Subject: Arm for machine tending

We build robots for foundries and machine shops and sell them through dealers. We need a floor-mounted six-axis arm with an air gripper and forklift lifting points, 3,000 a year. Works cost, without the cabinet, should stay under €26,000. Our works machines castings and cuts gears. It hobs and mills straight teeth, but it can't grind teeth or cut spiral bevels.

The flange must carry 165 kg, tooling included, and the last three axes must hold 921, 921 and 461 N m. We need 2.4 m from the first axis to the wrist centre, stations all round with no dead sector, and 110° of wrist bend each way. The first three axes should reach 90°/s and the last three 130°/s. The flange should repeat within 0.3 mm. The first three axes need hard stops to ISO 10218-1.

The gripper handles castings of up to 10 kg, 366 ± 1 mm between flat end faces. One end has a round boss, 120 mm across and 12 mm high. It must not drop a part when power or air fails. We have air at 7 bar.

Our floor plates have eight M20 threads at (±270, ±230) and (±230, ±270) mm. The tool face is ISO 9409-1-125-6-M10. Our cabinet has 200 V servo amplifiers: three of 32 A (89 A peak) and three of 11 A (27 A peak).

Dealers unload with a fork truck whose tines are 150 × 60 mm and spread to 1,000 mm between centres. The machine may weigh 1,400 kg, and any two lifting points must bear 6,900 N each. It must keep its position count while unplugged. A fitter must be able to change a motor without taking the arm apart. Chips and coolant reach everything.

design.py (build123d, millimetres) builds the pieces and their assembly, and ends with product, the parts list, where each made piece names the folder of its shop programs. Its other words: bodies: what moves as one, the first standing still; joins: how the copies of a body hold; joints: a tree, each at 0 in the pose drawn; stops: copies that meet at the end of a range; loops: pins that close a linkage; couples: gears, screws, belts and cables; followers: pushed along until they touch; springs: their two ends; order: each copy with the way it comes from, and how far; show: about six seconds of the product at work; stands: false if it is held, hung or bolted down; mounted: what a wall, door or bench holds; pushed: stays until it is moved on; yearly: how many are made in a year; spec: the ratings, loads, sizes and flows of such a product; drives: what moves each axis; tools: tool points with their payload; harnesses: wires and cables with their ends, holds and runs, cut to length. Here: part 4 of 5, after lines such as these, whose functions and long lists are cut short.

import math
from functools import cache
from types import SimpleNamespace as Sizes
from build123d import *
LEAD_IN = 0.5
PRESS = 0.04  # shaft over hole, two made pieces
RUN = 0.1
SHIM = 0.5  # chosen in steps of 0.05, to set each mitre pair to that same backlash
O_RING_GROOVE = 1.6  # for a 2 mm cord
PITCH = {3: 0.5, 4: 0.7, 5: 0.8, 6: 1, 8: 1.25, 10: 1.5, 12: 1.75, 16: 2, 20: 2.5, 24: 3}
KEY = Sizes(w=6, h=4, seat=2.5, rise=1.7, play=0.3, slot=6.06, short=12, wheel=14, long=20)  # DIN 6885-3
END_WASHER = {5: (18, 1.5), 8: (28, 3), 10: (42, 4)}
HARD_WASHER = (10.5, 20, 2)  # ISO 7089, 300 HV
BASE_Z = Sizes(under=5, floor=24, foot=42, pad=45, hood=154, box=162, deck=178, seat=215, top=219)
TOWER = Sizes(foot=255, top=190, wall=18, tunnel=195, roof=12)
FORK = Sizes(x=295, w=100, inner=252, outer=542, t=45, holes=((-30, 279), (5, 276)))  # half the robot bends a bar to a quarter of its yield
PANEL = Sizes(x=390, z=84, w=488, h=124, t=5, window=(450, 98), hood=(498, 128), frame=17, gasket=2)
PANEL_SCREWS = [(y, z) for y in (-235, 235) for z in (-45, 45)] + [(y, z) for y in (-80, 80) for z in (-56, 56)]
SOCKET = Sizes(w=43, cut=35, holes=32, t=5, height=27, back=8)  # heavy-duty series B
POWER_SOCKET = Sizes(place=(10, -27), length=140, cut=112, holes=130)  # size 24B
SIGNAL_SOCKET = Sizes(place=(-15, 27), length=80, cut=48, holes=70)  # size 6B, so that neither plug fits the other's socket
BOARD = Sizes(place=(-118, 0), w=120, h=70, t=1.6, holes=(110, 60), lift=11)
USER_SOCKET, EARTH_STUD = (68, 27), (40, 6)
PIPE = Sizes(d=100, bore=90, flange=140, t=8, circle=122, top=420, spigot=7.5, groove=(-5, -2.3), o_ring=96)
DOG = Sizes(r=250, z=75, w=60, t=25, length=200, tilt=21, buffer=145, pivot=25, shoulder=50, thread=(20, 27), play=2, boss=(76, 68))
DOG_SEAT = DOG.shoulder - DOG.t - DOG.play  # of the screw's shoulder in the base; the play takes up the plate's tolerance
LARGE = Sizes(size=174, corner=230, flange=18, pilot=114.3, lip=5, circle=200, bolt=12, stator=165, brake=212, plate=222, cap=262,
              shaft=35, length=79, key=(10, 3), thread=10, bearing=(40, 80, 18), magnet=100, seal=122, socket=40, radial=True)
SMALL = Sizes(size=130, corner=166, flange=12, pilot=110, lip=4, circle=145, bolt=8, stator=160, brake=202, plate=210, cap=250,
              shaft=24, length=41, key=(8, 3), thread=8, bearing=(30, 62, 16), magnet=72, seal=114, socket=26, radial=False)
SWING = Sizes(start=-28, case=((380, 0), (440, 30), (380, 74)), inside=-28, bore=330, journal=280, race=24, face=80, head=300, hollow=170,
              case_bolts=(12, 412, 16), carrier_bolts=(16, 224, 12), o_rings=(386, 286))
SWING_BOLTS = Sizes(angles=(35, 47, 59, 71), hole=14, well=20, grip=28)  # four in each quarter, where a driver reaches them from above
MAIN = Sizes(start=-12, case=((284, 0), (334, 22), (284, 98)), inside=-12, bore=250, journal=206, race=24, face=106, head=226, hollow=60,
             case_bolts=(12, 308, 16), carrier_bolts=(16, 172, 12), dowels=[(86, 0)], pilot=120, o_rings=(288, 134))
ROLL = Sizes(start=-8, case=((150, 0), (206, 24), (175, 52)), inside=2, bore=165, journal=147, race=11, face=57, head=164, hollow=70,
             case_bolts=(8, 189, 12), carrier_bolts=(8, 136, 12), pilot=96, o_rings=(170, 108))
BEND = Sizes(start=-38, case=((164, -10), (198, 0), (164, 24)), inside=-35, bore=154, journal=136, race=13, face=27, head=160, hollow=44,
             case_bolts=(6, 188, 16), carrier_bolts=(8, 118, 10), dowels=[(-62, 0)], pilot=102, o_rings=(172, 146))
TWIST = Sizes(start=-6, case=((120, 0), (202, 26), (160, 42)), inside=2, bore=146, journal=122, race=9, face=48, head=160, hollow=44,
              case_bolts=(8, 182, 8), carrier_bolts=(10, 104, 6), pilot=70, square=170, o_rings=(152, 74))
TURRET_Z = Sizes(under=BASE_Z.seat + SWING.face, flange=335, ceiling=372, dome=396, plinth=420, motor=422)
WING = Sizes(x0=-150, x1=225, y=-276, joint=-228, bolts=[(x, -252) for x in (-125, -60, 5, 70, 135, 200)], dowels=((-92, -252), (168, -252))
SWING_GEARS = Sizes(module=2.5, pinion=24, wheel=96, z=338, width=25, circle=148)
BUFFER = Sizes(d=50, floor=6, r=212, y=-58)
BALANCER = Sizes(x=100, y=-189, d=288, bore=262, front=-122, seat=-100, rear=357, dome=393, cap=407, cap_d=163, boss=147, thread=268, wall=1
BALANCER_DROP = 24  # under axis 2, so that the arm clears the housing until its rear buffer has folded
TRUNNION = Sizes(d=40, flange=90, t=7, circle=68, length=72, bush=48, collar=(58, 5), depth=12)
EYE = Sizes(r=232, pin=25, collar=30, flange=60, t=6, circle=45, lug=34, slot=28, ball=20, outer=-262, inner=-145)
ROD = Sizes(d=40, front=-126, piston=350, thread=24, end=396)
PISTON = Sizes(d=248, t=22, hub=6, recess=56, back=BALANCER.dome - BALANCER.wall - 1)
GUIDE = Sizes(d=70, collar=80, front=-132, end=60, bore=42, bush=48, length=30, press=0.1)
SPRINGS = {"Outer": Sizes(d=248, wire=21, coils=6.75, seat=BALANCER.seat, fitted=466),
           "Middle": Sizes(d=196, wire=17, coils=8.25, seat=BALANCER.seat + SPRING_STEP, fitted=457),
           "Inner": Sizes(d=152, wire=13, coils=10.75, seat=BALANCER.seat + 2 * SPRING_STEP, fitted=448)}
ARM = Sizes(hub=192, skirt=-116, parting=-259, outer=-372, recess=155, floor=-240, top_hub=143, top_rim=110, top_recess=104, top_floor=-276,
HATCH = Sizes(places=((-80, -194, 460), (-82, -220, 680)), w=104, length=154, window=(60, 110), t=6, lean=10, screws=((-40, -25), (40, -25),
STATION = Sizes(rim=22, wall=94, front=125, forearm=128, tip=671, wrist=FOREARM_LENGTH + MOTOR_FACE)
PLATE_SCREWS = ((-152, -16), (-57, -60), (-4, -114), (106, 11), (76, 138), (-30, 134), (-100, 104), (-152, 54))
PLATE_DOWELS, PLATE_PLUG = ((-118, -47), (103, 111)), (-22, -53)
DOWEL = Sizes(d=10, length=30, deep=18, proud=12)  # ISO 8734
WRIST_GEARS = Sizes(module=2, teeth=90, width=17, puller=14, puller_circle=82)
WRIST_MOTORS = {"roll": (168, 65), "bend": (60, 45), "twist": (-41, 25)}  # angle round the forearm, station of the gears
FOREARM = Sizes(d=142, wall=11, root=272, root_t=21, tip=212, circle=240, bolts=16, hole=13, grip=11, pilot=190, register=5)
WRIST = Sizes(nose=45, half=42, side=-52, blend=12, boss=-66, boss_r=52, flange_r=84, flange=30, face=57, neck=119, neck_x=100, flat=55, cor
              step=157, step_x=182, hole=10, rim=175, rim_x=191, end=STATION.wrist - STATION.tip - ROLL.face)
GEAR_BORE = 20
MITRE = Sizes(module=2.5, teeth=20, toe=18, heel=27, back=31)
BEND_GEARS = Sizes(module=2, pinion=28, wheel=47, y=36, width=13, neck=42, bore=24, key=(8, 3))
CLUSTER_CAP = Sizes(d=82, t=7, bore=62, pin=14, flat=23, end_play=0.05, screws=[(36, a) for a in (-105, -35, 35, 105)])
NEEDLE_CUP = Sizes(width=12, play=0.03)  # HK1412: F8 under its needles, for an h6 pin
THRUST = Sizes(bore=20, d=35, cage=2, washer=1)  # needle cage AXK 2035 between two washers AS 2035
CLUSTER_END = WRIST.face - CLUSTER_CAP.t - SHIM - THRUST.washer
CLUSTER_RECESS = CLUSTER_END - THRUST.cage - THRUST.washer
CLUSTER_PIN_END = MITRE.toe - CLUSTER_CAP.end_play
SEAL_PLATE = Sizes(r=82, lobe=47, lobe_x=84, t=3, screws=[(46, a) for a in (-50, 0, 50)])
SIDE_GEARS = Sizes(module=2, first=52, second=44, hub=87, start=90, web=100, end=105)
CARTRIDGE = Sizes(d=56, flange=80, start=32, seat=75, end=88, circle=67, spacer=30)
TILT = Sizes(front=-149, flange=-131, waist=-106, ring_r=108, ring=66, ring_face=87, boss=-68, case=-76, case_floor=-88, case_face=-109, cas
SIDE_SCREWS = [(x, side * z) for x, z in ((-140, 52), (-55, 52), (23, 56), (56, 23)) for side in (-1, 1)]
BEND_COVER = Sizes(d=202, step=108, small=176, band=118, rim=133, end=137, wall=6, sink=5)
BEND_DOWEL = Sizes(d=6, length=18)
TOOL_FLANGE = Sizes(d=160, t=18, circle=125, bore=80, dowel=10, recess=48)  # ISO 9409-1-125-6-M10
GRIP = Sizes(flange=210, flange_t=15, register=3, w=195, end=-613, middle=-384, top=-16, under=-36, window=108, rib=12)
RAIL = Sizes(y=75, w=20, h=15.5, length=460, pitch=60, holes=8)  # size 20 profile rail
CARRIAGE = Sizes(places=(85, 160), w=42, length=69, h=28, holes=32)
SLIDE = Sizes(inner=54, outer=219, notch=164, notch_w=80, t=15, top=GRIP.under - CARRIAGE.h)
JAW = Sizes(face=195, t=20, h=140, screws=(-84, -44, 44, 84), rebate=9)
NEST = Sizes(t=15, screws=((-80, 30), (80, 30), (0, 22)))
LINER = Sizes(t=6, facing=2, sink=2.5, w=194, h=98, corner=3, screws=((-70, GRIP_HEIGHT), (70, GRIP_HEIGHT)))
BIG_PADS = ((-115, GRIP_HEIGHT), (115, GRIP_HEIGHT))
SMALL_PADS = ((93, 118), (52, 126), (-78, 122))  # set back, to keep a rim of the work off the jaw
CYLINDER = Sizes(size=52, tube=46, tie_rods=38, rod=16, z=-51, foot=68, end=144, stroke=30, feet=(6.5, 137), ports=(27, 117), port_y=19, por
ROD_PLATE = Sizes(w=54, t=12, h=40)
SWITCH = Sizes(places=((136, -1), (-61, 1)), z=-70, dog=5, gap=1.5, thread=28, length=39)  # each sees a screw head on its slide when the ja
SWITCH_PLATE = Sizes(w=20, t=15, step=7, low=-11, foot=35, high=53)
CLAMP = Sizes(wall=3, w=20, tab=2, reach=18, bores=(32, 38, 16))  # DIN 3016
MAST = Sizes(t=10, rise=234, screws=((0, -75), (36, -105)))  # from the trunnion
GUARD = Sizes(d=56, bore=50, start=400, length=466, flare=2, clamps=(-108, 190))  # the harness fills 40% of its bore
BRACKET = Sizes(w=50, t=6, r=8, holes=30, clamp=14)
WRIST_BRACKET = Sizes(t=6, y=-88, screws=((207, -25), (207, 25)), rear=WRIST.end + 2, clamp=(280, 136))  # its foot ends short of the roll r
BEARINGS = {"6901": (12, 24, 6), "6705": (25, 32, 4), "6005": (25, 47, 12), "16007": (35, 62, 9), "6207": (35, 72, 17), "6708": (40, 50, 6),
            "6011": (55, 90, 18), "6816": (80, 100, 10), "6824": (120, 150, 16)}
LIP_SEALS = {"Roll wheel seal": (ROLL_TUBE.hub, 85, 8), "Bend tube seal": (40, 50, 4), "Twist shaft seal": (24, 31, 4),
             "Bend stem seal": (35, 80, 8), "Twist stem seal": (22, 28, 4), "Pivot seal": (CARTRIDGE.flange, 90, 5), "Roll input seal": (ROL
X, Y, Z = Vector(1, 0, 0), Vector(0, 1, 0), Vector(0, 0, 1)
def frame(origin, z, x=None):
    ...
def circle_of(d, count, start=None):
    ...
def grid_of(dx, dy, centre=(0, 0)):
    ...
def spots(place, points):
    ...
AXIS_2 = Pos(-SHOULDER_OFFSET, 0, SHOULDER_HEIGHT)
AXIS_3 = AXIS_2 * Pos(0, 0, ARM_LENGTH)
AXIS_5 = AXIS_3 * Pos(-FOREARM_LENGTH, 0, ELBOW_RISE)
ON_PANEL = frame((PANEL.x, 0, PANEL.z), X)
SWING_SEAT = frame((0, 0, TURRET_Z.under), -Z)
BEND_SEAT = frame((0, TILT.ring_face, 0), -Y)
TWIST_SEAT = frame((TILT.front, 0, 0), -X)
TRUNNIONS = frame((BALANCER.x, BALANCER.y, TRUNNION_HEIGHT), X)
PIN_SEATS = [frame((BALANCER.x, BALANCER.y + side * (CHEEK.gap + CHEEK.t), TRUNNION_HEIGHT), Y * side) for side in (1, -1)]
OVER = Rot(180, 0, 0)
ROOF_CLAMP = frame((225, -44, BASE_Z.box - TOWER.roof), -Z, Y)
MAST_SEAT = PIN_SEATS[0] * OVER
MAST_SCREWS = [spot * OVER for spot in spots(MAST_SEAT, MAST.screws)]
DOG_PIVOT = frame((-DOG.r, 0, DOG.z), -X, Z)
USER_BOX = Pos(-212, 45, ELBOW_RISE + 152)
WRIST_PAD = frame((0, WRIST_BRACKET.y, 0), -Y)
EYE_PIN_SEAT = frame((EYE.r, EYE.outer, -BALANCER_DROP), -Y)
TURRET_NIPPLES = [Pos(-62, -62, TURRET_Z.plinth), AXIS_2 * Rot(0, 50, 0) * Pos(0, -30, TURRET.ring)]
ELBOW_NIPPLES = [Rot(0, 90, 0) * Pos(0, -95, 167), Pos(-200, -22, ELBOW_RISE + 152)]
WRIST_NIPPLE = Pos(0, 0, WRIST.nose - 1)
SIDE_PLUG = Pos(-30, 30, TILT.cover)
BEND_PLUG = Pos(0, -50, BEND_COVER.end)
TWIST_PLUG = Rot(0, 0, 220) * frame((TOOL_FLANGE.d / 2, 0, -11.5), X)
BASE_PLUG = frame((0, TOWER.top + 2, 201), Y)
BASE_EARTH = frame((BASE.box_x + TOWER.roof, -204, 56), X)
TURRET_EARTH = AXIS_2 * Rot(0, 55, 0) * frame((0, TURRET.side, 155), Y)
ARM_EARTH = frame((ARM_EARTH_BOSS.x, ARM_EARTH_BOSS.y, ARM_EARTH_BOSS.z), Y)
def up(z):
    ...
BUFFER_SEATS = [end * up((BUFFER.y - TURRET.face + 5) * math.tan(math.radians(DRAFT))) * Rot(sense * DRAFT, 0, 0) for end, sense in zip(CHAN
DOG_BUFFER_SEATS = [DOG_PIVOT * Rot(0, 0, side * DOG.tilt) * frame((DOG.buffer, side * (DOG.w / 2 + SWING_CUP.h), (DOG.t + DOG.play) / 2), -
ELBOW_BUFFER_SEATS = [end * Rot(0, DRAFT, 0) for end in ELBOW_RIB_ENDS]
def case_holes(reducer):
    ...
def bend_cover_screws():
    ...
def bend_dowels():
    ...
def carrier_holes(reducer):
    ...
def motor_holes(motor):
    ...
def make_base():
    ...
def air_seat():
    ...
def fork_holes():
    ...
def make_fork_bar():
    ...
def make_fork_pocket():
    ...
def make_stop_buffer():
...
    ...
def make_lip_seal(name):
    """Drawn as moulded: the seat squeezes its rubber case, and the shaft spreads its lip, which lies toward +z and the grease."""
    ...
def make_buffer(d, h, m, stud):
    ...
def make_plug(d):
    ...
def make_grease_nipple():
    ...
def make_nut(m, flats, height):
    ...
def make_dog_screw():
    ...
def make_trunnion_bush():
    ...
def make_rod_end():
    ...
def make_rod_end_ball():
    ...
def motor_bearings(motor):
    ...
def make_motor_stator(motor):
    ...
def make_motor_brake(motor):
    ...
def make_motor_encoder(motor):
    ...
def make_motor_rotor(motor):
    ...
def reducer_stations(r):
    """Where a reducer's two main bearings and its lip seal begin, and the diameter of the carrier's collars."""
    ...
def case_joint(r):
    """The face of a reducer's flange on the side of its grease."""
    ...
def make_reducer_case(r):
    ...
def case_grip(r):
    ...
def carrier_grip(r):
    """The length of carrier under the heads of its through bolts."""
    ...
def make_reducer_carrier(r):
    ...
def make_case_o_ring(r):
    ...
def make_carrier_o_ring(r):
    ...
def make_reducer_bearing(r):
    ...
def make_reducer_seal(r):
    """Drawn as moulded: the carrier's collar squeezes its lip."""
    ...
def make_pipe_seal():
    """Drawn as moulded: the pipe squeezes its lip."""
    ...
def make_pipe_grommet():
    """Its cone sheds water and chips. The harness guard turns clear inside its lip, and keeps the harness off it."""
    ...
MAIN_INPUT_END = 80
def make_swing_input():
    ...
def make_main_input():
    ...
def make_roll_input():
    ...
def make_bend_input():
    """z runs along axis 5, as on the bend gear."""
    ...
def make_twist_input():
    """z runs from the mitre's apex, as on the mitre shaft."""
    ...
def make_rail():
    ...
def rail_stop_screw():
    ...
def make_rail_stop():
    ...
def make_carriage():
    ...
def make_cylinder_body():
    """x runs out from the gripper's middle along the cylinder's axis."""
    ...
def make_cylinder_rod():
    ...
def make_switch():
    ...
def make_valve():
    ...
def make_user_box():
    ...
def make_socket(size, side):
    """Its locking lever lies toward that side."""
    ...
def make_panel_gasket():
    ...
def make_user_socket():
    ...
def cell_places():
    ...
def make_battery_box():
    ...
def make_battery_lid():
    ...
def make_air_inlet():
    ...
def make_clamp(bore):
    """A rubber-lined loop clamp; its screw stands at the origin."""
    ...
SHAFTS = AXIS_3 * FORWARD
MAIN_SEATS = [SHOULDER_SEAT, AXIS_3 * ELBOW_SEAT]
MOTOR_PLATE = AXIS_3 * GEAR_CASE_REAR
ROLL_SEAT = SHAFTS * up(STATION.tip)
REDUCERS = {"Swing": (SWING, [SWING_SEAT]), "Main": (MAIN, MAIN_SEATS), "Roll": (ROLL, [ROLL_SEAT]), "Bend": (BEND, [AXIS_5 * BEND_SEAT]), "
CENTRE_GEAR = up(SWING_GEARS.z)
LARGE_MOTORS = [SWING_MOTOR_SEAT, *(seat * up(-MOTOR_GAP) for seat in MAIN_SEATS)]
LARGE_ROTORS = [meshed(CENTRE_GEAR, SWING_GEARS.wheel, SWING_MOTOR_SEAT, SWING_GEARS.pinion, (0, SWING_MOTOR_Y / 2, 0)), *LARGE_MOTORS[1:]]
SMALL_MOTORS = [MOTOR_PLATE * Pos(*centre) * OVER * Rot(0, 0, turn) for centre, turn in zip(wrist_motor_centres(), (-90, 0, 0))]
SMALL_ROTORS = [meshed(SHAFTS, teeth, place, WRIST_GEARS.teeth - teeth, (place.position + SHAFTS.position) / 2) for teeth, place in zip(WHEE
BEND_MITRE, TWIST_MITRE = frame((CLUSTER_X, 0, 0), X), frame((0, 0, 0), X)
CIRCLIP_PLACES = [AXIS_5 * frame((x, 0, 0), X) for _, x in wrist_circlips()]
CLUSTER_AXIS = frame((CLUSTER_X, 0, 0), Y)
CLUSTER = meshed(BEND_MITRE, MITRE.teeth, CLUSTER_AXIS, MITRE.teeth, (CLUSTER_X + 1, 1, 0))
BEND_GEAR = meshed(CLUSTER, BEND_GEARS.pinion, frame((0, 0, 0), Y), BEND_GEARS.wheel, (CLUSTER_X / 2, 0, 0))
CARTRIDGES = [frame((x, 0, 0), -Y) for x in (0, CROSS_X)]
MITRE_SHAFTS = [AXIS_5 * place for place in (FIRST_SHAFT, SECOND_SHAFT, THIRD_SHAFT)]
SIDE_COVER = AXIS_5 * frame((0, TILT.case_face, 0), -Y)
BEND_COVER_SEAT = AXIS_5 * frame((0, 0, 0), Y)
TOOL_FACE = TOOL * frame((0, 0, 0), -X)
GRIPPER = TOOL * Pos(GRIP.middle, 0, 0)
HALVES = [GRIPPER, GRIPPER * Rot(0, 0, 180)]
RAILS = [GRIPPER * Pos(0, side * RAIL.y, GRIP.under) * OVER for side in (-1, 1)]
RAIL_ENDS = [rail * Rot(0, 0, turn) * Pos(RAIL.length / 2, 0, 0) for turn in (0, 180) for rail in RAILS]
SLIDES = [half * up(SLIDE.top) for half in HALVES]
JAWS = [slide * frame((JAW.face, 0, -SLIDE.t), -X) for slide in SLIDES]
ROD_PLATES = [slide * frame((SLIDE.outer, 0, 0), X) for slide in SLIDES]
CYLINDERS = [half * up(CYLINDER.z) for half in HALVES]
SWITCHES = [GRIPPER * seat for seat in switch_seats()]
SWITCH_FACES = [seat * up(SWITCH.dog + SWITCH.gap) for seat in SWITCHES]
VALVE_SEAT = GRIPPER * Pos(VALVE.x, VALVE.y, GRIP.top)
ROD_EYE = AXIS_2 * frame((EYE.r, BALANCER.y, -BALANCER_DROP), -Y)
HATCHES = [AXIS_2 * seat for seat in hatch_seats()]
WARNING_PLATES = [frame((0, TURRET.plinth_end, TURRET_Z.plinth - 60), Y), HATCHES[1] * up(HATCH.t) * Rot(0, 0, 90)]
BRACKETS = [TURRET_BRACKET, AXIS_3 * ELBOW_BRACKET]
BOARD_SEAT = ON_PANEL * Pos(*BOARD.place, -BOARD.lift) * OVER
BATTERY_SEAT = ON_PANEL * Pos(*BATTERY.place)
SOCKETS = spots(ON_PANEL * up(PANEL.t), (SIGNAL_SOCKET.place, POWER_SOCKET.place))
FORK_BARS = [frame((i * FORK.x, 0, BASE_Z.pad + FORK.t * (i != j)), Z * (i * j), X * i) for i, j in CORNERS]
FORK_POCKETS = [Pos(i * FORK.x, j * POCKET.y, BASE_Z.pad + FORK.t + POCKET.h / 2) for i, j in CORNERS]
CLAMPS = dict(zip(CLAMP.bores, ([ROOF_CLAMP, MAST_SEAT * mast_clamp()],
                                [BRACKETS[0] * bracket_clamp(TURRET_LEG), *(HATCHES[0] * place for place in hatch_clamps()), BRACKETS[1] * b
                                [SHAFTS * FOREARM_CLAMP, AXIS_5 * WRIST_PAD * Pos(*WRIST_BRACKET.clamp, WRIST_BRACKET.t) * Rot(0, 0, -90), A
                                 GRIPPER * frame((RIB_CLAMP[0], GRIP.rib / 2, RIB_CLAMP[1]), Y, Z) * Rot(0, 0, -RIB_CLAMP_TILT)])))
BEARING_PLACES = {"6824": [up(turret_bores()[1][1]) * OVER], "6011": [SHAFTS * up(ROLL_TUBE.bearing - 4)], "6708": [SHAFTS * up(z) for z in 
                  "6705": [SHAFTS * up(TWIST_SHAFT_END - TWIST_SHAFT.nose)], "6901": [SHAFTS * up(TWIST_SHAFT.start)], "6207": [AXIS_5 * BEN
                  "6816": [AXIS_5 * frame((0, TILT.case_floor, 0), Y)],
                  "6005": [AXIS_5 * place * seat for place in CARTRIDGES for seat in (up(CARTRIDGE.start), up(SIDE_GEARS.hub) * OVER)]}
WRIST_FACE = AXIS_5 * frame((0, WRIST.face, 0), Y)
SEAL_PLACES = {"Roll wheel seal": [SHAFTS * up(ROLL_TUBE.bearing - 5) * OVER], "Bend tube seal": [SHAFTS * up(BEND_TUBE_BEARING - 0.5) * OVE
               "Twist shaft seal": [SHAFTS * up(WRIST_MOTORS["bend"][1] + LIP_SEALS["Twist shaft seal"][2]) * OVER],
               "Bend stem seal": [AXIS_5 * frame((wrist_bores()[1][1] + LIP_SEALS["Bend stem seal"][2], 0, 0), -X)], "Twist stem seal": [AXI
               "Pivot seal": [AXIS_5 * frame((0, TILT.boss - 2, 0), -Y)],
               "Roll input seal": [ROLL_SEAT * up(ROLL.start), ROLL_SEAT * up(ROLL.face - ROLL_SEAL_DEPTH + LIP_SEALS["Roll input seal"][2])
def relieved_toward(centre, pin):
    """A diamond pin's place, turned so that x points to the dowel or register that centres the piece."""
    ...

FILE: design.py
# A round dowel centres the outrigger and the motor plate, a register the reducers and the gripper; a diamond pin clocks each
WING_PINS, PLATE_PINS = spots(up(TURRET_Z.flange - DOWEL.length / 2), WING.dowels), spots(MOTOR_PLATE * up(-STATION.rim - DOWEL.length / 2), PLATE_DOWELS)
DIAMOND_PINS = [relieved_toward(*WING_PINS), relieved_toward(*PLATE_PINS), relieved_toward(WRIST_FACE, WRIST_FACE * Pos(*BEND.dowels[0], -DOWEL.length / 2)),
                relieved_toward(TOOL_FACE, TOOL_FACE * Pos(0, -TOOL_FLANGE.circle / 2, -17)),
                *(relieved_toward(seat, AXIS_2 * pin * up(DOWEL.proud - DOWEL.length)) for seat, pin in zip(MAIN_SEATS, hub_dowels()))]
BEND_CASE_PIN = AXIS_5 * relieved_toward(BEND_SEAT, BEND_SEAT * Pos(*bend_dowels()[0], BEND_DOWEL.length / 2) * OVER)
DOWELS = [WING_PINS[0], PLATE_PINS[0]]
BUFFERS = [*BUFFER_SEATS, *DOG_BUFFER_SEATS, *(AXIS_2 * seat for seat in ELBOW_BUFFER_SEATS)]
FOREARM_WASHERS = spots(SHAFTS * up(STATION.forearm + FOREARM.grip), circle_of(FOREARM.circle, FOREARM.bolts))
KEYED = [("roll tube", SHAFTS), ("bend tube", SHAFTS), ("twist shaft", SHAFTS), ("bend mitre", AXIS_5 * BEND_MITRE), ("twist mitre", AXIS_5 * TWIST_MITRE),
         *(("mitre shaft", place) for place in MITRE_SHAFTS)]
WASHERS = {10: [LARGE_ROTORS[0] * up(pinion_sizes("swing")[2])], 5: [AXIS_5 * CLUSTER_AXIS * up(CLUSTER_PIN_END) * OVER, *(AXIS_3 * place for place in bearing_retainers())],
           8: [*(place * up(pinion_sizes(name)[2]) for name, place in zip(WRIST_MOTORS, SMALL_ROTORS)), *(place * up(SIDE_GEARS.web) for place in MITRE_SHAFTS),
               AXIS_5 * BEND_GEAR * up(BEND_GEARS.y) * OVER, AXIS_2 * frame((EYE.r, EYE.inner, -BALANCER_DROP), Y)]}


def key_places(length):
    return [place * frame((d / 2 - KEY.seat, 0, z), X, Z) for shaft, place in KEYED for d, z, size in KEYS[shaft] if size == length]


def on_washer(m, k):
    return [WASHERS[m][k] * up(END_WASHER[m][1])]


def case_screws(reducer, seat):
    return spots(seat * up(case_grip(reducer)), case_holes(reducer))


def carrier_screws(reducer, seat):
    return spots(seat * up(reducer.face - carrier_grip(reducer)) * OVER, carrier_holes(reducer))


def motor_screws(motor, *seats):
    return [spot for seat in seats for spot in spots(seat * up(-motor.flange) * OVER, motor_holes(motor))]


def each(places, lift, points):
    return [spot for place in places for spot in spots(place * up(lift), points)]


CAP, DOME = "ISO4762", "ISO7380"
# Each set of screws: its body, standard, size, length and places. Cap screws are class 12.9, button screws 10.9.
SCREWS = {
    "fork": ("base", CAP, 16, 70, spots(up(BASE_Z.pad + FORK.t), fork_holes())),
    "earth": ("base", CAP, 5, 8, [BASE_EARTH]),
    "panel": ("base", CAP, 5, 16, each([ON_PANEL], PANEL.t, PANEL_SCREWS)),
    "sockets": ("base", CAP, 4, 10, each([ON_PANEL], PANEL.t + SOCKET.t, socket_holes())),
    "battery box": ("base", CAP, 4, 8, each([ON_PANEL], PANEL.t + 4, battery_holes())),
    "battery lid": ("base", CAP, 4, 16, [BATTERY_SEAT * up(PANEL.t + 10)]),
    "board": ("base", CAP, 3, 8, each([BOARD_SEAT], BOARD.t, grid_of(*BOARD.holes))),
    "roof clamp": ("base", DOME, 6, 20, [ROOF_CLAMP * up(-TOWER.roof) * OVER]),
    "pipe": ("base", CAP, 6, 16, spots(up(BASE_Z.seat + PIPE.t), circle_of(PIPE.circle, 4))),
    "swing carrier": ("base", CAP, 16, 110, carrier_screws(SWING, SWING_SEAT)),
    "centre gear": ("centre gear", DOME, 8, 35, each([CENTRE_GEAR], SWING_GEARS.width, circle_of(SWING_GEARS.circle, 6))),
    "swing case": ("turret", CAP, 12, 50, spots(up(TURRET_Z.under + SWING_BOLTS.grip), case_holes(SWING))),
    "swing pinion": ("swing rotor", CAP, 10, 30, on_washer(10, 0)),
    "swing motor": ("turret", CAP, 12, 40, motor_screws(LARGE, LARGE_MOTORS[0])),
    "outrigger": ("turret", CAP, 16, 60, [Pos(x, y, TURRET_Z.under) * OVER for x, y in WING.bolts]),
    "trunnions": ("turret", DOME, 6, 16, each(PIN_SEATS, TRUNNION.t - 3.5, circle_of(TRUNNION.circle, 4))),
    "shoulder case": ("turret", CAP, 12, 45, case_screws(MAIN, MAIN_SEATS[0])),
    "shoulder motor": ("turret", CAP, 12, 40, motor_screws(LARGE, LARGE_MOTORS[1])),
    "turret bracket": ("turret", DOME, 6, 16, each(BRACKETS[:1], BRACKET.t, bracket_holes())),
    "turret earth": ("turret", CAP, 5, 8, [TURRET_EARTH]),
    "arm earth": ("arm", CAP, 5, 8, [AXIS_2 * ARM_EARTH]),
    "mast": ("turret", CAP, 8, 25, [place * up(MAST.t) for place in MAST_SCREWS]),
    "mast clamp": ("turret", DOME, 6, 10, [CLAMPS[CLAMP.bores[0]][1] * up(CLAMP.tab)]),
    "guard clamps": ("turret", DOME, 6, 10, [MAST_SEAT * place * OVER for place in guard_clamps()]),
    "turret clamp": ("turret", DOME, 6, 8, [CLAMPS[CLAMP.bores[1]][0] * up(CLAMP.tab)]),
    "shoulder draw bolt": ("shoulder rotor", CAP, 10, 160, [MAIN_SEATS[0] * up(MAIN_INPUT_END)]),
    "shoulder carrier": ("arm", CAP, 16, 70, spots(AXIS_2 * frame((0, ARM.floor, 0), -Y), carrier_holes(MAIN))),
    "elbow carrier": ("arm", CAP, 16, 80, spots(AXIS_3 * frame((0, ARM.top_floor, 0), -Y), carrier_holes(MAIN))),
    "eye pin": ("arm", DOME, 8, 20, on_washer(8, 7)),
    "eye pin flange": ("arm", DOME, 6, 16, each([AXIS_2 * EYE_PIN_SEAT], EYE.t, circle_of(EYE.circle, 2))),
    "hatches": ("arm", DOME, 6, 16, each(HATCHES, HATCH.t, HATCH.screws)),
    "arm clamps": ("arm", DOME, 6, 8, [place * up(CLAMP.tab) for place in CLAMPS[CLAMP.bores[1]][1:3]]),
    "elbow case": ("forearm", CAP, 12, 45, case_screws(MAIN, MAIN_SEATS[1])),
    "elbow motor": ("forearm", CAP, 12, 40, motor_screws(LARGE, LARGE_MOTORS[2])),
    "elbow draw bolt": ("elbow rotor", CAP, 10, 160, [MAIN_SEATS[1] * up(MAIN_INPUT_END)]),
    "elbow bracket": ("forearm", DOME, 6, 16, each(BRACKETS[1:], BRACKET.t, bracket_holes())),
    "elbow clamp": ("forearm", DOME, 6, 8, [CLAMPS[CLAMP.bores[1]][3] * up(CLAMP.tab)]),
    "forearm clamp": ("forearm", DOME, 6, 12, [CLAMPS[CLAMP.bores[2]][0] * up(CLAMP.tab)]),
    "user box": ("forearm", DOME, 6, 16, each([AXIS_3 * USER_BOX], 5, user_box_holes())),
    "forearm": ("forearm", CAP, 10, 30, [place * up(HARD_WASHER[2]) for place in FOREARM_WASHERS]),
    "bearing retainers": ("forearm", DOME, 5, 10, [place for k in (1, 2, 3) for place in on_washer(5, k)]),
    "motor plate": ("forearm", CAP, 8, 25, each([MOTOR_PLATE], -9, PLATE_SCREWS)),
    "wrist motors": ("forearm", CAP, 8, 25, motor_screws(SMALL, *SMALL_MOTORS)),
    "roll pinion": ("roll rotor", DOME, 8, 60, on_washer(8, 0)),
    "bend pinion": ("bend rotor", DOME, 8, 40, on_washer(8, 1)),
    "twist pinion": ("twist rotor", DOME, 8, 20, on_washer(8, 2)),
    "roll case": ("forearm", CAP, 8, 30, case_screws(ROLL, ROLL_SEAT)),
    "wrist body": ("wrist", CAP, 8, 35, spots(AXIS_5 * frame((WRIST.rim_x, 0, 0), -X), carrier_holes(ROLL))),
    "wrist bracket": ("wrist", DOME, 6, 16, each([AXIS_5 * WRIST_PAD], WRIST_BRACKET.t, WRIST_BRACKET.screws)),
    "wrist clamp": ("wrist", DOME, 6, 8, [CLAMPS[CLAMP.bores[2]][1] * up(CLAMP.tab)]),
    "cluster": ("wrist", DOME, 5, 10, on_washer(5, 0)),
    "cluster cap": ("wrist", CAP, 4, 10, each([AXIS_5 * CLUSTER_AXIS], WRIST.face - 4.5, cap_screws())),
    "seal plate": ("wrist", DOME, 4, 10, each([WRIST_FACE], SEAL_PLATE.t, seal_plate_screws())),
    "bend carrier": ("wrist", CAP, 8, 70, carrier_screws(BEND, AXIS_5 * BEND_SEAT)),
    "first cartridge": ("wrist", CAP, 4, 25, each([AXIS_5 * CARTRIDGES[0]], CARTRIDGE.end - 4.5, circle_of(CARTRIDGE.circle, 6))),
    "bend gear": ("bend input", DOME, 8, 20, on_washer(8, 6)),
    "first side gear": ("first cross shaft", DOME, 8, 20, on_washer(8, 3)),
    "second side gear": ("second cross shaft", DOME, 8, 20, on_washer(8, 4)),
    "twist input": ("twist input", DOME, 8, 20, on_washer(8, 5)),
    "second cartridge": ("head", CAP, 4, 16, each([AXIS_5 * CARTRIDGES[1]], CARTRIDGE.end - 4.5, circle_of(CARTRIDGE.circle, 6))),
    "bend case": ("head", CAP, 6, 25, spots(AXIS_5 * BEND_SEAT * case_joint(BEND), case_holes(BEND))),
    "bend cover": ("head", CAP, 5, 14, each([BEND_COVER_SEAT], BEND_COVER.step - BEND_COVER.sink, bend_cover_screws())),
    "side cover": ("head", CAP, 4, 10, each([SIDE_COVER], TILT.cover - 4, SIDE_SCREWS)),
    "head clamp": ("head", DOME, 6, 10, [CLAMPS[CLAMP.bores[2]][2] * up(CLAMP.tab)]),
    "twist case": ("head", CAP, 8, 25, case_screws(TWIST, AXIS_5 * TWIST_SEAT)),
    "tool flange": ("tool", CAP, 10, 25, each([TOOL_FACE], -11, carrier_holes(TWIST))),
    "gripper": ("tool", CAP, 10, 20, each([TOOL_FACE], GRIP.flange_t - 9, tool_holes())),
    "rails": ("tool", CAP, 5, 16, each(RAILS, RAIL.h - 8.5, rail_holes())),
    "rail stops": ("tool", CAP, 4, 16, [end * rail_stop_screw() * up(-4) for end in RAIL_ENDS]),
    "cylinders": ("tool", CAP, 5, 30, each(HALVES, GRIP.top, cylinder_holes())),
    "valve": ("tool", CAP, 5, 16, each([VALVE_SEAT], 8, valve_holes())),
    "rib clamp": ("tool", DOME, 6, 10, [CLAMPS[CLAMP.bores[2]][3] * up(CLAMP.tab)]),
    "switch plates": ("tool", CAP, 4, 20, each(SWITCHES, SWITCH_PLATE.t, switch_holes())),
    "nest": ("inner slide", CAP, 6, 25, each(JAWS[:1], NEST.t - 7, NEST.screws)),
    "liner": ("outer slide", DOME, 6, 16, each(JAWS[1:], LINER.t - LINER.sink, LINER.screws)),
}
for stop_name, stop_body, stop_seats in (("shoulder", "turret", BUFFERS[:2]), ("swing", "base", BUFFERS[2:4]), ("elbow", "arm", BUFFERS[4:])):
    SCREWS[f"{stop_name} buffers"] = (stop_body, DOME, 10, 20, [seat * up(BUFFER.floor) for seat in stop_seats])
SIDES = ("inner", "outer")
for side_name, slide_place, plate_place, dog_seat in zip(SIDES, SLIDES, ROD_PLATES, dog_seats()):
    SCREWS |= {
        f"{side_name} dog": (f"{side_name} slide", CAP, SWITCH.dog, 8, [slide_place * dog_seat]),
        f"{side_name} carriages": (f"{side_name} slide", CAP, 5, 16, each([slide_place * OVER], SLIDE.t - 5.5, carriage_holes())),
        f"{side_name} jaw": (f"{side_name} slide", DOME, 8, 25, each([slide_place], -5, jaw_holes())),
        f"{side_name} rod plate": (f"{side_name} slide", CAP, 6, 16, each([plate_place], ROD_PLATE.t - 6.5, rod_plate_holes())),
        f"{side_name} rod": (f"{side_name} slide", CAP, 8, 16, [plate_place * Pos(0, CYLINDER.z - SLIDE.top, ROD_PLATE.t - 8)]),
    }


def copies(piece, places):
    return [place * piece for place in places]


def screw_copies(*size):
    return copies(make_screw(*size), [place for _, *kind, places in SCREWS.values() if tuple(kind) == size for place in places])


def reducer_copies(name, make, stations=(0,)):
    reducer, seats = REDUCERS[name]
    return copies(make(reducer), [seat * up(z) for seat in seats for z in stations])


def seal_copies(name):
    return copies(make_lip_seal(name), SEAL_PLACES[name])


def motor_bearing_copies(motor, seats):
    return copies(make_ring(*motor.bearing), [seat * up(z) for seat in seats for z in motor_bearings(motor)])


if __name__ == "__main__":
    assembly = Compound(children=[
        Location() * make_base(),  # Base-1
        *copies(make_fork_bar(), FORK_BARS),  # Fork bar
        *copies(make_fork_pocket(), FORK_POCKETS),  # Fork pocket
        ON_PANEL * make_connector_panel(),  # Connector panel-1
        ON_PANEL * make_panel_gasket(),  # Panel gasket-1
        SOCKETS[0] * make_socket(SIGNAL_SOCKET, 1),  # Signal socket-1
        SOCKETS[1] * make_socket(POWER_SOCKET, -1),  # Power socket-1
        ON_PANEL * Pos(*USER_SOCKET, PANEL.t) * make_user_socket(),  # User socket-1
        ON_PANEL * Pos(*EARTH_STUD, PANEL.t) * OVER * make_pin(5, 16),  # Earth stud-1
        ON_PANEL * Pos(*EARTH_STUD) * OVER * make_nut(5, 8, 4.7),  # Nut M5-1
        ROOF_CLAMP * up(CLAMP.tab) * make_nut(6, 10, 5.2),  # Nut M6-1
        BATTERY_SEAT * up(PANEL.t) * make_battery_box(),  # Battery box-1
        BATTERY_SEAT * up(PANEL.t) * make_battery_lid(),  # Battery lid-1
        *copies(make_pin(34.2, 61.5), [BATTERY_SEAT * up(PANEL.t) * place for place in cell_places()]),  # Cell
        *copies(make_ring(3, 4.2, PANEL.t + BOARD.lift), each([BOARD_SEAT], -PANEL.t - BOARD.lift, grid_of(*BOARD.holes))),  # Standoff
        BOARD_SEAT * make_encoder_board(),  # Encoder board-1
        air_seat() * make_air_inlet(),  # Air inlet-1
        DOG_PIVOT * Rot(0, 0, -DOG.tilt) * up(DOG.play / 2) * make_swing_dog(),  # Swing dog-1
        DOG_PIVOT * up(-DOG_SEAT) * make_dog_screw(),  # Dog screw-1
        up(BASE_Z.seat) * make_cable_pipe(),  # Cable pipe-1
        up(BASE_Z.seat + sum(PIPE.groove) / 2) * make_o_ring(PIPE.o_ring),  # Pipe O-ring-1
        up(turret_bores()[2][1]) * make_pipe_seal(),  # Pipe seal-1
        up(PIPE.top) * make_pipe_grommet(),  # Pipe grommet-1
        *reducer_copies("Swing", make_reducer_case),  # Swing reducer case
        *reducer_copies("Swing", make_reducer_carrier),  # Swing reducer carrier
        *reducer_copies("Swing", make_reducer_bearing, reducer_stations(SWING)[:2]),  # Swing reducer bearing
        *reducer_copies("Swing", make_reducer_seal, reducer_stations(SWING)[2:3]),  # Swing reducer seal
        *reducer_copies("Swing", make_carrier_o_ring, [SWING.face - O_RING_GROOVE / 2]),  # Swing reducer O-ring
        *reducer_copies("Swing", make_case_o_ring, [SWING.case[0][1] + O_RING_GROOVE / 2]),  # Swing case O-ring
        *reducer_copies("Main", make_reducer_case),  # Main reducer case
        *reducer_copies("Main", make_reducer_carrier),  # Main reducer carrier
        *reducer_copies("Main", make_reducer_bearing, reducer_stations(MAIN)[:2]),  # Main reducer bearing
        *reducer_copies("Main", make_reducer_seal, reducer_stations(MAIN)[2:3]),  # Main reducer seal
        *reducer_copies("Main", make_carrier_o_ring, [MAIN.face - O_RING_GROOVE / 2]),  # Main reducer O-ring
        *reducer_copies("Main", make_case_o_ring, [MAIN.case[0][1] + O_RING_GROOVE / 2]),  # Main case O-ring
        *reducer_copies("Roll", make_reducer_case),  # Roll reducer case
        *reducer_copies("Roll", make_reducer_carrier),  # Roll reducer carrier
        *reducer_copies("Roll", make_reducer_bearing, reducer_stations(ROLL)[:2]),  # Roll reducer bearing
        *reducer_copies("Roll", make_reducer_seal, reducer_stations(ROLL)[2:3]),  # Roll reducer seal
        *reducer_copies("Roll", make_carrier_o_ring, [ROLL.face - O_RING_GROOVE / 2]),  # Roll reducer O-ring
        *reducer_copies("Roll", make_case_o_ring, [ROLL.case[0][1] + O_RING_GROOVE / 2]),  # Roll case O-ring
        *reducer_copies("Bend", make_reducer_case),  # Bend reducer case
        *reducer_copies("Bend", make_reducer_carrier),  # Bend reducer carrier
        *reducer_copies("Bend", make_reducer_bearing, reducer_stations(BEND)[:2]),  # Bend reducer bearing
        *reducer_copies("Bend", make_reducer_seal, reducer_stations(BEND)[2:3]),  # Bend reducer seal
        *reducer_copies("Bend", make_carrier_o_ring, [BEND.face - O_RING_GROOVE / 2]),  # Bend reducer O-ring
        *reducer_copies("Bend", make_case_o_ring, [BEND.case[0][1] + O_RING_GROOVE / 2]),  # Bend case O-ring
        *reducer_copies("Twist", make_reducer_case),  # Twist reducer case
        *reducer_copies("Twist", make_reducer_carrier),  # Twist reducer carrier
        *reducer_copies("Twist", make_reducer_bearing, reducer_stations(TWIST)[:2]),  # Twist reducer bearing
        *reducer_copies("Twist", make_reducer_seal, reducer_stations(TWIST)[2:3]),  # Twist reducer seal
        *reducer_copies("Twist", make_carrier_o_ring, [TWIST.face - O_RING_GROOVE / 2]),  # Twist reducer O-ring
        *reducer_copies("Twist", make_case_o_ring, [TWIST.case[0][1] + O_RING_GROOVE / 2]),  # Twist case O-ring
        SWING_SEAT * make_swing_input(),  # Swing reducer input-1
        *copies(make_main_input(), MAIN_SEATS),  # Main reducer input
        ROLL_SEAT * make_roll_input(),  # Roll reducer input-1
        AXIS_5 * BEND_GEAR * make_bend_input(),  # Bend reducer input-1
        MITRE_SHAFTS[2] * make_twist_input(),  # Twist reducer input-1
        *copies(make_motor_stator(LARGE), LARGE_MOTORS),  # Large motor stator
        *copies(make_motor_brake(LARGE), LARGE_MOTORS),  # Large motor brake
        *copies(make_motor_encoder(LARGE), LARGE_MOTORS),  # Large motor encoder
        *copies(make_motor_rotor(LARGE), LARGE_ROTORS),  # Large motor rotor
        *motor_bearing_copies(LARGE, LARGE_MOTORS),  # Large motor bearing
        *copies(make_o_ring(LARGE.seal), [seat * up(-O_RING_GROOVE / 2) for seat in LARGE_MOTORS]),  # Large motor O-ring
        *copies(make_motor_stator(SMALL), SMALL_MOTORS),  # Small motor stator
        *copies(make_motor_brake(SMALL), SMALL_MOTORS),  # Small motor brake
        *copies(make_motor_encoder(SMALL), SMALL_MOTORS),  # Small motor encoder
        *copies(make_motor_rotor(SMALL), SMALL_ROTORS),  # Small motor rotor
        *motor_bearing_copies(SMALL, SMALL_MOTORS),  # Small motor bearing
        *copies(make_o_ring(SMALL.seal), [seat * up(-O_RING_GROOVE / 2) for seat in SMALL_MOTORS]),  # Small motor O-ring
        CENTRE_GEAR * make_centre_gear(),  # Centre gear-1
        LARGE_ROTORS[0] * make_swing_pinion(),  # Swing pinion-1
        Location() * make_turret(),  # Turret-1
        Location() * make_outrigger(),  # Outrigger-1
        MAST_SEAT * make_harness_mast(),  # Harness mast-1
        up(GUARD.start) * make_harness_guard(),  # Harness guard-1
        *copies(make_clamp(GUARD.d), [MAST_SEAT * place for place in guard_clamps()]),  # Guard clamp
        *copies(make_pin(DOWEL.d, DOWEL.length), DOWELS),  # Dowel
        *copies(make_diamond_pin(DOWEL), DIAMOND_PINS),  # Diamond pin
        *copies(make_stop_buffer(), BUFFER_SEATS),  # Stop buffer
        *copies(make_swing_buffer(), DOG_BUFFER_SEATS),  # Swing buffer
        *copies(make_elbow_buffer(), BUFFERS[4:]),  # Elbow buffer
        AXIS_2 * make_lower_arm(),  # Lower arm-1
        *copies(make_plug(20), [AXIS_2 * frame((0, ARM.floor, 0), -Y), AXIS_3 * frame((0, ARM.top_floor, 0), -Y)]),  # Grease plug
        *copies(make_grease_nipple(), [*TURRET_NIPPLES, *(AXIS_3 * place for place in ELBOW_NIPPLES), AXIS_5 * WRIST_NIPPLE]),  # Grease nipple
        *copies(make_hatch_cover(), HATCHES),  # Hatch cover
        *copies(make_warning_plate(), WARNING_PLATES),  # Warning plate
        BRACKETS[0] * make_clamp_bracket(),  # Clamp bracket-1
        BRACKETS[1] * make_elbow_bracket(),  # Elbow bracket-1
        *copies(make_clamp(CLAMP.bores[0]), CLAMPS[CLAMP.bores[0]]),  # Large cable clamp
        *copies(make_clamp(CLAMP.bores[1]), CLAMPS[CLAMP.bores[1]]),  # Cable clamp
        *copies(make_clamp(CLAMP.bores[2]), CLAMPS[CLAMP.bores[2]]),  # Small cable clamp
        TRUNNIONS * make_balancer_housing(),  # Balancer housing-1
        TRUNNIONS * make_balancer_cover(),  # Balancer cover-1
        TRUNNIONS * make_guide_tube(),  # Guide tube-1

        *copies(make_ring(ROD.d + RUN, GUIDE.bush, GUIDE.length), [TRUNNIONS * up(z) for z in (BALANCER.front, GUIDE.end - GUIDE.length)]),  # Guide bush
        *copies(make_trunnion_bush(), [TRUNNIONS * frame((side * BALANCER.boss, 0, 0), X * side) for side in (1, -1)]),  # Trunnion bush
        *copies(make_trunnion_pin(), PIN_SEATS),  # Trunnion pin
        TRUNNIONS * up(SPRINGS["Outer"].seat) * make_outer_spring(),  # Outer spring-1
        TRUNNIONS * up(SPRINGS["Middle"].seat) * make_middle_spring(),  # Middle spring-1
        TRUNNIONS * up(SPRINGS["Inner"].seat) * make_inner_spring(),  # Inner spring-1
        TRUNNIONS * make_balancer_rod(),  # Balancer rod-1
        TRUNNIONS * make_piston(),  # Piston-1
        TRUNNIONS * up(ROD.piston + PISTON.t) * make_nut(ROD.thread, 36, 21.5),  # Piston nut-1
        ROD_EYE * make_rod_end(),  # Rod end-1
        TRUNNIONS * up(ROD.front) * OVER * make_nut(ROD.thread, 36, 12),  # Rod end nut-1
        ROD_EYE * make_rod_end_ball(),  # Rod end ball-1
        AXIS_2 * EYE_PIN_SEAT * make_eye_pin(),  # Eye pin-1
        AXIS_2 * frame((EYE.r, EYE.inner, -BALANCER_DROP), -Y) * make_eye_sleeve(),  # Eye sleeve-1
        AXIS_3 * make_elbow_housing(),  # Elbow housing-1
        MOTOR_PLATE * make_motor_plate(),  # Motor plate-1
        AXIS_3 * USER_BOX * make_user_box(),  # User box-1
        SMALL_ROTORS[0] * make_roll_pinion(),  # Roll pinion-1
        SMALL_ROTORS[1] * make_bend_pinion(),  # Bend pinion-1
        SMALL_ROTORS[2] * make_twist_pinion(),  # Twist pinion-1
        SHAFTS * make_roll_wheel(),  # Roll wheel-1
        SHAFTS * make_bend_wheel(),  # Bend wheel-1
        SHAFTS * make_twist_wheel(),  # Twist wheel-1
        SHAFTS * up(WRIST_MOTORS["twist"][1] + WRIST_GEARS.width) * make_ring(LIP_SEALS["Twist shaft seal"][0] + RUN, 42, 2.5),  # Wheel washer-1
        SHAFTS * make_roll_tube(),  # Roll tube-1
        SHAFTS * make_bend_tube(),  # Bend tube-1
        SHAFTS * make_twist_shaft(),  # Twist shaft-1
        *seal_copies("Roll wheel seal"),  # Roll wheel seal
        *seal_copies("Bend tube seal"),  # Bend tube seal
        *seal_copies("Twist shaft seal"),  # Twist shaft seal
        *seal_copies("Roll input seal"),  # Roll input seal
        *seal_copies("Bend stem seal"),  # Bend stem seal
        *seal_copies("Twist stem seal"),  # Twist stem seal
        *seal_copies("Pivot seal"),  # Pivot seal
        SHAFTS * make_forearm(),  # Forearm-1
        *copies(make_ring(*HARD_WASHER), FOREARM_WASHERS),  # Forearm washer
        AXIS_5 * WRIST_PAD * make_wrist_bracket(),  # Wrist bracket-1
        AXIS_5 * BEND_MITRE * make_bend_mitre_gear(),  # Bend mitre gear-1
        AXIS_5 * TWIST_MITRE * make_twist_mitre_gear(),  # Twist mitre gear-1
        *copies(make_ring(BEARINGS["6207"][0] + RUN, 42, SHIM), [AXIS_5 * place * up(MITRE.back - SHIM) for place in (TWIST_MITRE, BEND_MITRE)]),  # Mitre shim
        AXIS_5 * make_wrist_body(),  # Wrist body-1
        *copies(make_circlip(35), CIRCLIP_PLACES),  # Shaft circlip
        CIRCLIP_PLACES[0] * make_circlip(62),  # Twist circlip-1
        CIRCLIP_PLACES[1] * make_circlip(72),  # Bend circlip-1
        AXIS_5 * CLUSTER * make_cluster_gear(),  # Cluster gear-1
        AXIS_5 * CLUSTER_AXIS * make_cluster_cap(),  # Cluster cap-1
        *copies(make_ring(CLUSTER_CAP.pin + NEEDLE_CUP.play, GEAR_BORE + PRESS, NEEDLE_CUP.width), [AXIS_5 * CLUSTER * up(z) for z in (MITRE.toe, CLUSTER_RECESS - LEAD_IN - NEEDLE_CUP.width)]),  # Needle bearing
        *copies(make_ring(THRUST.bore + RUN, THRUST.d, THRUST.washer), [AXIS_5 * CLUSTER_AXIS * up(z) for z in (CLUSTER_END, CLUSTER_RECESS)]),  # Thrust washer
        AXIS_5 * CLUSTER_AXIS * up(CLUSTER_END) * OVER * make_ring(THRUST.bore + RUN, THRUST.d - 2 * RUN, THRUST.cage),  # Thrust bearing-1
        AXIS_5 * CLUSTER_AXIS * up(WRIST.face - CLUSTER_CAP.t) * OVER * make_ring(THRUST.bore + RUN, THRUST.d, SHIM),  # Cluster shim-1
        WRIST_FACE * make_seal_plate(),  # Seal plate-1
        AXIS_5 * BEND_GEAR * make_bend_gear(),  # Bend gear-1
        AXIS_5 * make_tilt_housing(),  # Tilt housing-1
        BEND_CASE_PIN * make_diamond_pin(BEND_DOWEL),  # Small diamond pin-1
        BEND_COVER_SEAT * make_bend_cover(),  # Bend cover-1
        AXIS_5 * CARTRIDGES[0] * make_pivot_cartridge(),  # Pivot cartridge-1
        AXIS_5 * CARTRIDGES[1] * make_cartridge(),  # Cartridge-1
        *copies(make_bearing_spacer(), [place * up(CARTRIDGE.start + BEARINGS["6005"][2]) for place in MITRE_SHAFTS[:2]]),  # Bearing spacer
        *copies(make_ring(BEARINGS["6005"][0] + RUN, 31, SHIM), [place * up(CARTRIDGE.start - SHIM) for place in MITRE_SHAFTS]),  # Shim
        *copies(make_mitre_gear_shaft(), MITRE_SHAFTS),  # Mitre gear shaft
        MITRE_SHAFTS[0] * make_first_side_gear(),  # First side gear-1
        MITRE_SHAFTS[1] * make_second_side_gear(),  # Second side gear-1
        SIDE_COVER * make_side_cover(),  # Side cover-1
        *copies(make_plug(10), [SIDE_COVER * SIDE_PLUG, BASE_PLUG, MOTOR_PLATE * Pos(*PLATE_PLUG), BEND_COVER_SEAT * BEND_PLUG]),  # Small grease plug
        TOOL_FACE * TWIST_PLUG * up(-LEAD_IN) * make_plug(8),  # Flange grease plug-1
        TOOL_FACE * make_tool_flange(),  # Tool flange-1
        *copies(bearing_rings("6901")[0], BEARING_PLACES["6901"]),  # Bearing 6901 inner ring
        *copies(bearing_rings("6901")[1], BEARING_PLACES["6901"]),  # Bearing 6901 outer ring
        *copies(bearing_rings("6705")[0], BEARING_PLACES["6705"]),  # Bearing 6705 inner ring
        *copies(bearing_rings("6705")[1], BEARING_PLACES["6705"]),  # Bearing 6705 outer ring
        *copies(bearing_rings("6005")[0], BEARING_PLACES["6005"]),  # Bearing 6005 inner ring
        *copies(bearing_rings("6005")[1], BEARING_PLACES["6005"]),  # Bearing 6005 outer ring
        *copies(bearing_rings("16007")[0], BEARING_PLACES["16007"]),  # Bearing 16007 inner ring
        *copies(bearing_rings("16007")[1], BEARING_PLACES["16007"]),  # Bearing 16007 outer ring
        *copies(bearing_rings("6207")[0], BEARING_PLACES["6207"]),  # Bearing 6207 inner ring
        *copies(bearing_rings("6207")[1], BEARING_PLACES["6207"]),  # Bearing 6207 outer ring
        *copies(bearing_rings("6708")[0], BEARING_PLACES["6708"]),  # Bearing 6708 inner ring
        *copies(bearing_rings("6708")[1], BEARING_PLACES["6708"]),  # Bearing 6708 outer ring
        *copies(bearing_rings("6011")[0], BEARING_PLACES["6011"]),  # Bearing 6011 inner ring
        *copies(bearing_rings("6011")[1], BEARING_PLACES["6011"]),  # Bearing 6011 outer ring
        *copies(bearing_rings("6816")[0], BEARING_PLACES["6816"]),  # Bearing 6816 inner ring
        *copies(bearing_rings("6816")[1], BEARING_PLACES["6816"]),  # Bearing 6816 outer ring
        *copies(bearing_rings("6824")[0], BEARING_PLACES["6824"]),  # Bearing 6824 inner ring
        *copies(bearing_rings("6824")[1], BEARING_PLACES["6824"]),  # Bearing 6824 outer ring
        *copies(make_key(KEY.short), key_places(KEY.short)),  # Short key
        *copies(make_key(KEY.wheel), key_places(KEY.wheel)),  # Wheel key
        *copies(make_key(KEY.long), key_places(KEY.long)),  # Long key
        *copies(make_ring(5.3, *END_WASHER[5]), WASHERS[5]),  # Washer M5
        *copies(make_ring(8.4, *END_WASHER[8]), WASHERS[8]),  # Washer M8
        *copies(make_ring(10.5, *END_WASHER[10]), WASHERS[10]),  # Washer M10
        TOOL_FACE * make_gripper_flange(),  # Gripper flange-1
        GRIPPER * make_gripper_plate(),  # Gripper plate-1
        GRIPPER * frame((0, GRIP.rib / 2, 0), -Y) * make_gripper_rib(),  # Gripper rib-1
        *copies(make_rail(), RAILS),  # Rail
        *copies(make_rail_stop(), RAIL_ENDS),  # Rail stop
        *copies(make_carriage(), [rail * Pos(side * x, 0, 0) for side in (1, -1) for x in CARRIAGE.places for rail in RAILS]),  # Carriage
        *copies(make_cylinder_body(), CYLINDERS),  # Cylinder body
        *copies(make_cylinder_rod(), CYLINDERS),  # Cylinder rod
        *copies(make_slide(), SLIDES),  # Slide
        *copies(make_rod_plate(), ROD_PLATES),  # Rod plate
        JAWS[0] * make_inner_jaw(),  # Inner jaw-1
        JAWS[1] * make_outer_jaw(),  # Outer jaw-1
        JAWS[0] * make_nest(),  # Nest-1
        JAWS[1] * make_liner(),  # Liner-1
        JAWS[1] * up(LINER.t) * make_liner_facing(),  # Liner facing-1
        *copies(make_buffer(26, 18, 6, 12), spots(JAWS[0], BIG_PADS)),  # Large pad
        *copies(make_buffer(14, 8, 5, 8), spots(JAWS[1] * up(-JAW.rebate), SMALL_PADS)),  # Small pad
        *copies(make_switch_plate(), SWITCHES),  # Switch plate
        *copies(make_switch(), SWITCH_FACES),  # Proximity switch
        *copies(make_nut(12, 18, 6), [seat * up(SWITCH_PLATE.t) for seat in SWITCHES]),  # Switch nut
        VALVE_SEAT * make_valve(),  # Valve-1
        *screw_copies(CAP, 3, 8),  # Screw M3x8
        *screw_copies(CAP, 4, 8),  # Screw M4x8
        *screw_copies(CAP, 4, 10),  # Screw M4x10
        *screw_copies(CAP, 4, 16),  # Screw M4x16
        *screw_copies(CAP, 4, 20),  # Screw M4x20
        *screw_copies(CAP, 4, 25),  # Screw M4x25
        *screw_copies(CAP, 5, 8),  # Screw M5x8
        *screw_copies(CAP, 5, 14),  # Screw M5x14
        *screw_copies(CAP, 5, 16),  # Screw M5x16
        *screw_copies(CAP, 5, 30),  # Screw M5x30
        *screw_copies(CAP, 6, 16),  # Screw M6x16
        *screw_copies(CAP, 6, 25),  # Screw M6x25
        *screw_copies(CAP, 8, 16),  # Screw M8x16
        *screw_copies(CAP, 8, 25),  # Screw M8x25
        *screw_copies(CAP, 8, 30),  # Screw M8x30
        *screw_copies(CAP, 8, 35),  # Screw M8x35
        *screw_copies(CAP, 8, 70),  # Screw M8x70
        *screw_copies(CAP, 10, 20),  # Screw M10x20
        *screw_copies(CAP, 10, 25),  # Screw M10x25
        *screw_copies(CAP, 10, 30),  # Screw M10x30
        *screw_copies(CAP, 10, 160),  # Screw M10x160
        *screw_copies(CAP, 12, 40),  # Screw M12x40
        *screw_copies(CAP, 12, 45),  # Screw M12x45
        *screw_copies(CAP, 12, 50),  # Screw M12x50
        *screw_copies(CAP, 16, 60),  # Screw M16x60
        *screw_copies(CAP, 16, 70),  # Screw M16x70
        *screw_copies(CAP, 16, 80),  # Screw M16x80
        *screw_copies(CAP, 16, 110),  # Screw M16x110
        *screw_copies(DOME, 4, 10),  # Button screw M4x10
        *screw_copies(DOME, 5, 10),  # Button screw M5x10
        *screw_copies(DOME, 6, 8),  # Button screw M6x8
        *screw_copies(DOME, 6, 10),  # Button screw M6x10
        *screw_copies(DOME, 6, 12),  # Button screw M6x12
        *screw_copies(DOME, 6, 16),  # Button screw M6x16
        *screw_copies(DOME, 6, 20),  # Button screw M6x20
        *screw_copies(DOME, 8, 20),  # Button screw M8x20
        *screw_copies(DOME, 8, 25),  # Button screw M8x25
        *screw_copies(DOME, 8, 35),  # Button screw M8x35
        *screw_copies(DOME, 8, 40),  # Button screw M8x40
        *screw_copies(DOME, 8, 60),  # Button screw M8x60
        *screw_copies(DOME, 10, 20),  # Button screw M10x20
    ])


# ================================================================ bill of materials
GREY, BLACK, WHITE, YELLOW, BLUE = "#9b9b93 paint", "#222220 paint", "#f2f3f6 paint", "#f5f000 paint", "#2896ff paint"
STEEL, TOOL_GREY = "steel", "#787972 paint"
IRON, CAST_ALUMINIUM, GEAR_STEEL, ALLOY = "ductile iron", "aluminium A356", "case-hardening steel 16MnCr5", "alloy steel 42CrMo4"
PLATE_STEEL, MILD_STEEL, C45 = "structural steel S355", "mild steel S235", "steel C45"
MADE = {
    (IRON, GREY): ["Base"],
    (IRON, WHITE): ["Turret", "Outrigger", "Balancer housing", "Balancer cover", "Elbow housing", "Wrist body", "Tilt housing"],
    (PLATE_STEEL, WHITE): ["Motor plate"],
    (IRON, YELLOW): ["Lower arm"],
    (CAST_ALUMINIUM, WHITE): ["Forearm"],  # the foundry tempers it to T6
    ("aluminium 6061-T6", WHITE): ["Bend cover", "Side cover"],
    ("aluminium 6061-T6", YELLOW): ["Warning plate"],
    (GEAR_STEEL, STEEL): ["Centre gear", "Swing pinion", "Roll pinion", "Bend pinion", "Twist pinion", "Roll wheel", "Bend wheel", "Twist wheel", "Bend mitre gear", "Twist mitre gear",
                          "Mitre gear shaft", "Cluster gear", "Cluster cap", "Bend gear", "First side gear", "Second side gear", "Diamond pin", "Small diamond pin"],
    (ALLOY, STEEL): ["Roll tube", "Bend tube", "Twist shaft", "Trunnion pin", "Eye pin", "Eye sleeve"],
    ("hardened shaft steel", "chrome"): ["Balancer rod"],
    (C45, STEEL): ["Cartridge", "Pivot cartridge", "Bearing spacer", "Piston"],
    (C45, "blackened steel"): ["Tool flange"],
    (PLATE_STEEL, STEEL): ["Cable pipe", "Guide tube"],
    (PLATE_STEEL, "zinc steel"): ["Seal plate", "Swing dog"],
    (PLATE_STEEL, BLACK): ["Fork bar", "Fork pocket"],
    (PLATE_STEEL, BLUE): ["Gripper flange", "Gripper plate", "Gripper rib"],
    (PLATE_STEEL, TOOL_GREY): ["Slide", "Inner jaw", "Outer jaw", "Liner", "Rod plate"],
    (PLATE_STEEL, "#4a4b48 paint"): ["Nest"],
    (MILD_STEEL, GREY): ["Connector panel"],
    (MILD_STEEL, YELLOW): ["Hatch cover"],
    (MILD_STEEL, BLACK): ["Clamp bracket", "Harness mast", "Switch plate", "Elbow bracket", "Wrist bracket"],
    ("spring steel", "blackened steel"): ["Outer spring", "Middle spring", "Inner spring"],
    ("FR4", "green plastic"): ["Encoder board"],
    (MILD_STEEL, "zinc steel"): ["Stop buffer", "Swing buffer", "Elbow buffer"],
    ("rubber NBR", "dark grey rubber"): ["Liner facing"],
    ("HDPE", "black plastic"): ["Harness guard"],
}
PIECES = {name: {"folder": name.lower().replace(" ", "_"), "material": material, "finish": finish} for (material, finish), names in MADE.items() for name in names}


def thread(m, length, places, male=False, pitch=None):
    return [{"male": male, "d": m, "pitch": pitch or PITCH[m], "from": point(place), "to": point(place * up(-length))} for place in places]


def point(place):
    return [round(v, 3) for v in place.position]


def way(place, axis="z_dir"):
    return [round(v, 5) for v in getattr(Plane(place), axis)]


def buy(name, what, finish=STEEL, grams=None, threads=(), material=None, flexible=False):
    PIECES[name] = {key: value for key, value in dict(bought=what, finish=finish, grams=grams, threads=list(threads), material=material, flexible=flexible).items() if value}


def buy_reducer(name, what, case, carrier, bearing, shaft, input_threads=()):
    r = REDUCERS[name][0]
    m = r.carrier_bolts[0]
    buy(f"{name} reducer case", what, BLACK, case)
    buy(f"{name} reducer carrier", what, BLACK, carrier, [] if r in (SWING, BEND) else thread(m, 2 * m + 2, spots(up(r.face), carrier_holes(r))))
    buy(f"{name} reducer bearing", what, STEEL, bearing)
    buy(f"{name} reducer seal", what, "black rubber", bearing // 20, material="rubber NBR")
    buy(f"{name} reducer input", what, STEEL, shaft, input_threads)
    for part, bore in zip(("case", "reducer"), r.o_rings):
        buy(f"{name} {part} O-ring", f"ORING {bore}x2", "black rubber")


def buy_motor(name, motor, what, stator, rotor, brake, encoder, bearing):
    buy(f"{name} motor stator", what, "#121210 paint", stator)
    buy(f"{name} motor rotor", what, STEEL, rotor, thread(motor.thread, 24, [up(motor.length)]))
    buy(f"{name} motor brake", what, "#121210 paint", brake)
    buy(f"{name} motor encoder", what, "#e8100c plastic", encoder)
    buy(f"{name} motor bearing", what, STEEL, bearing)
    buy(f"{name} motor O-ring", f"ORING {motor.seal}x2", "black rubber")


def screw_name(standard, m, length):
    return f"{'Screw' if standard == CAP else 'Button screw'} M{m}x{length}"


PIECES["Balancer housing"]["threads"] = thread(BALANCER.thread, 20, [up(BALANCER.rear)], pitch=2)
PIECES["Balancer cover"]["threads"] = thread(BALANCER.thread, 12, [up(BALANCER.rear - 4)], True, 2)
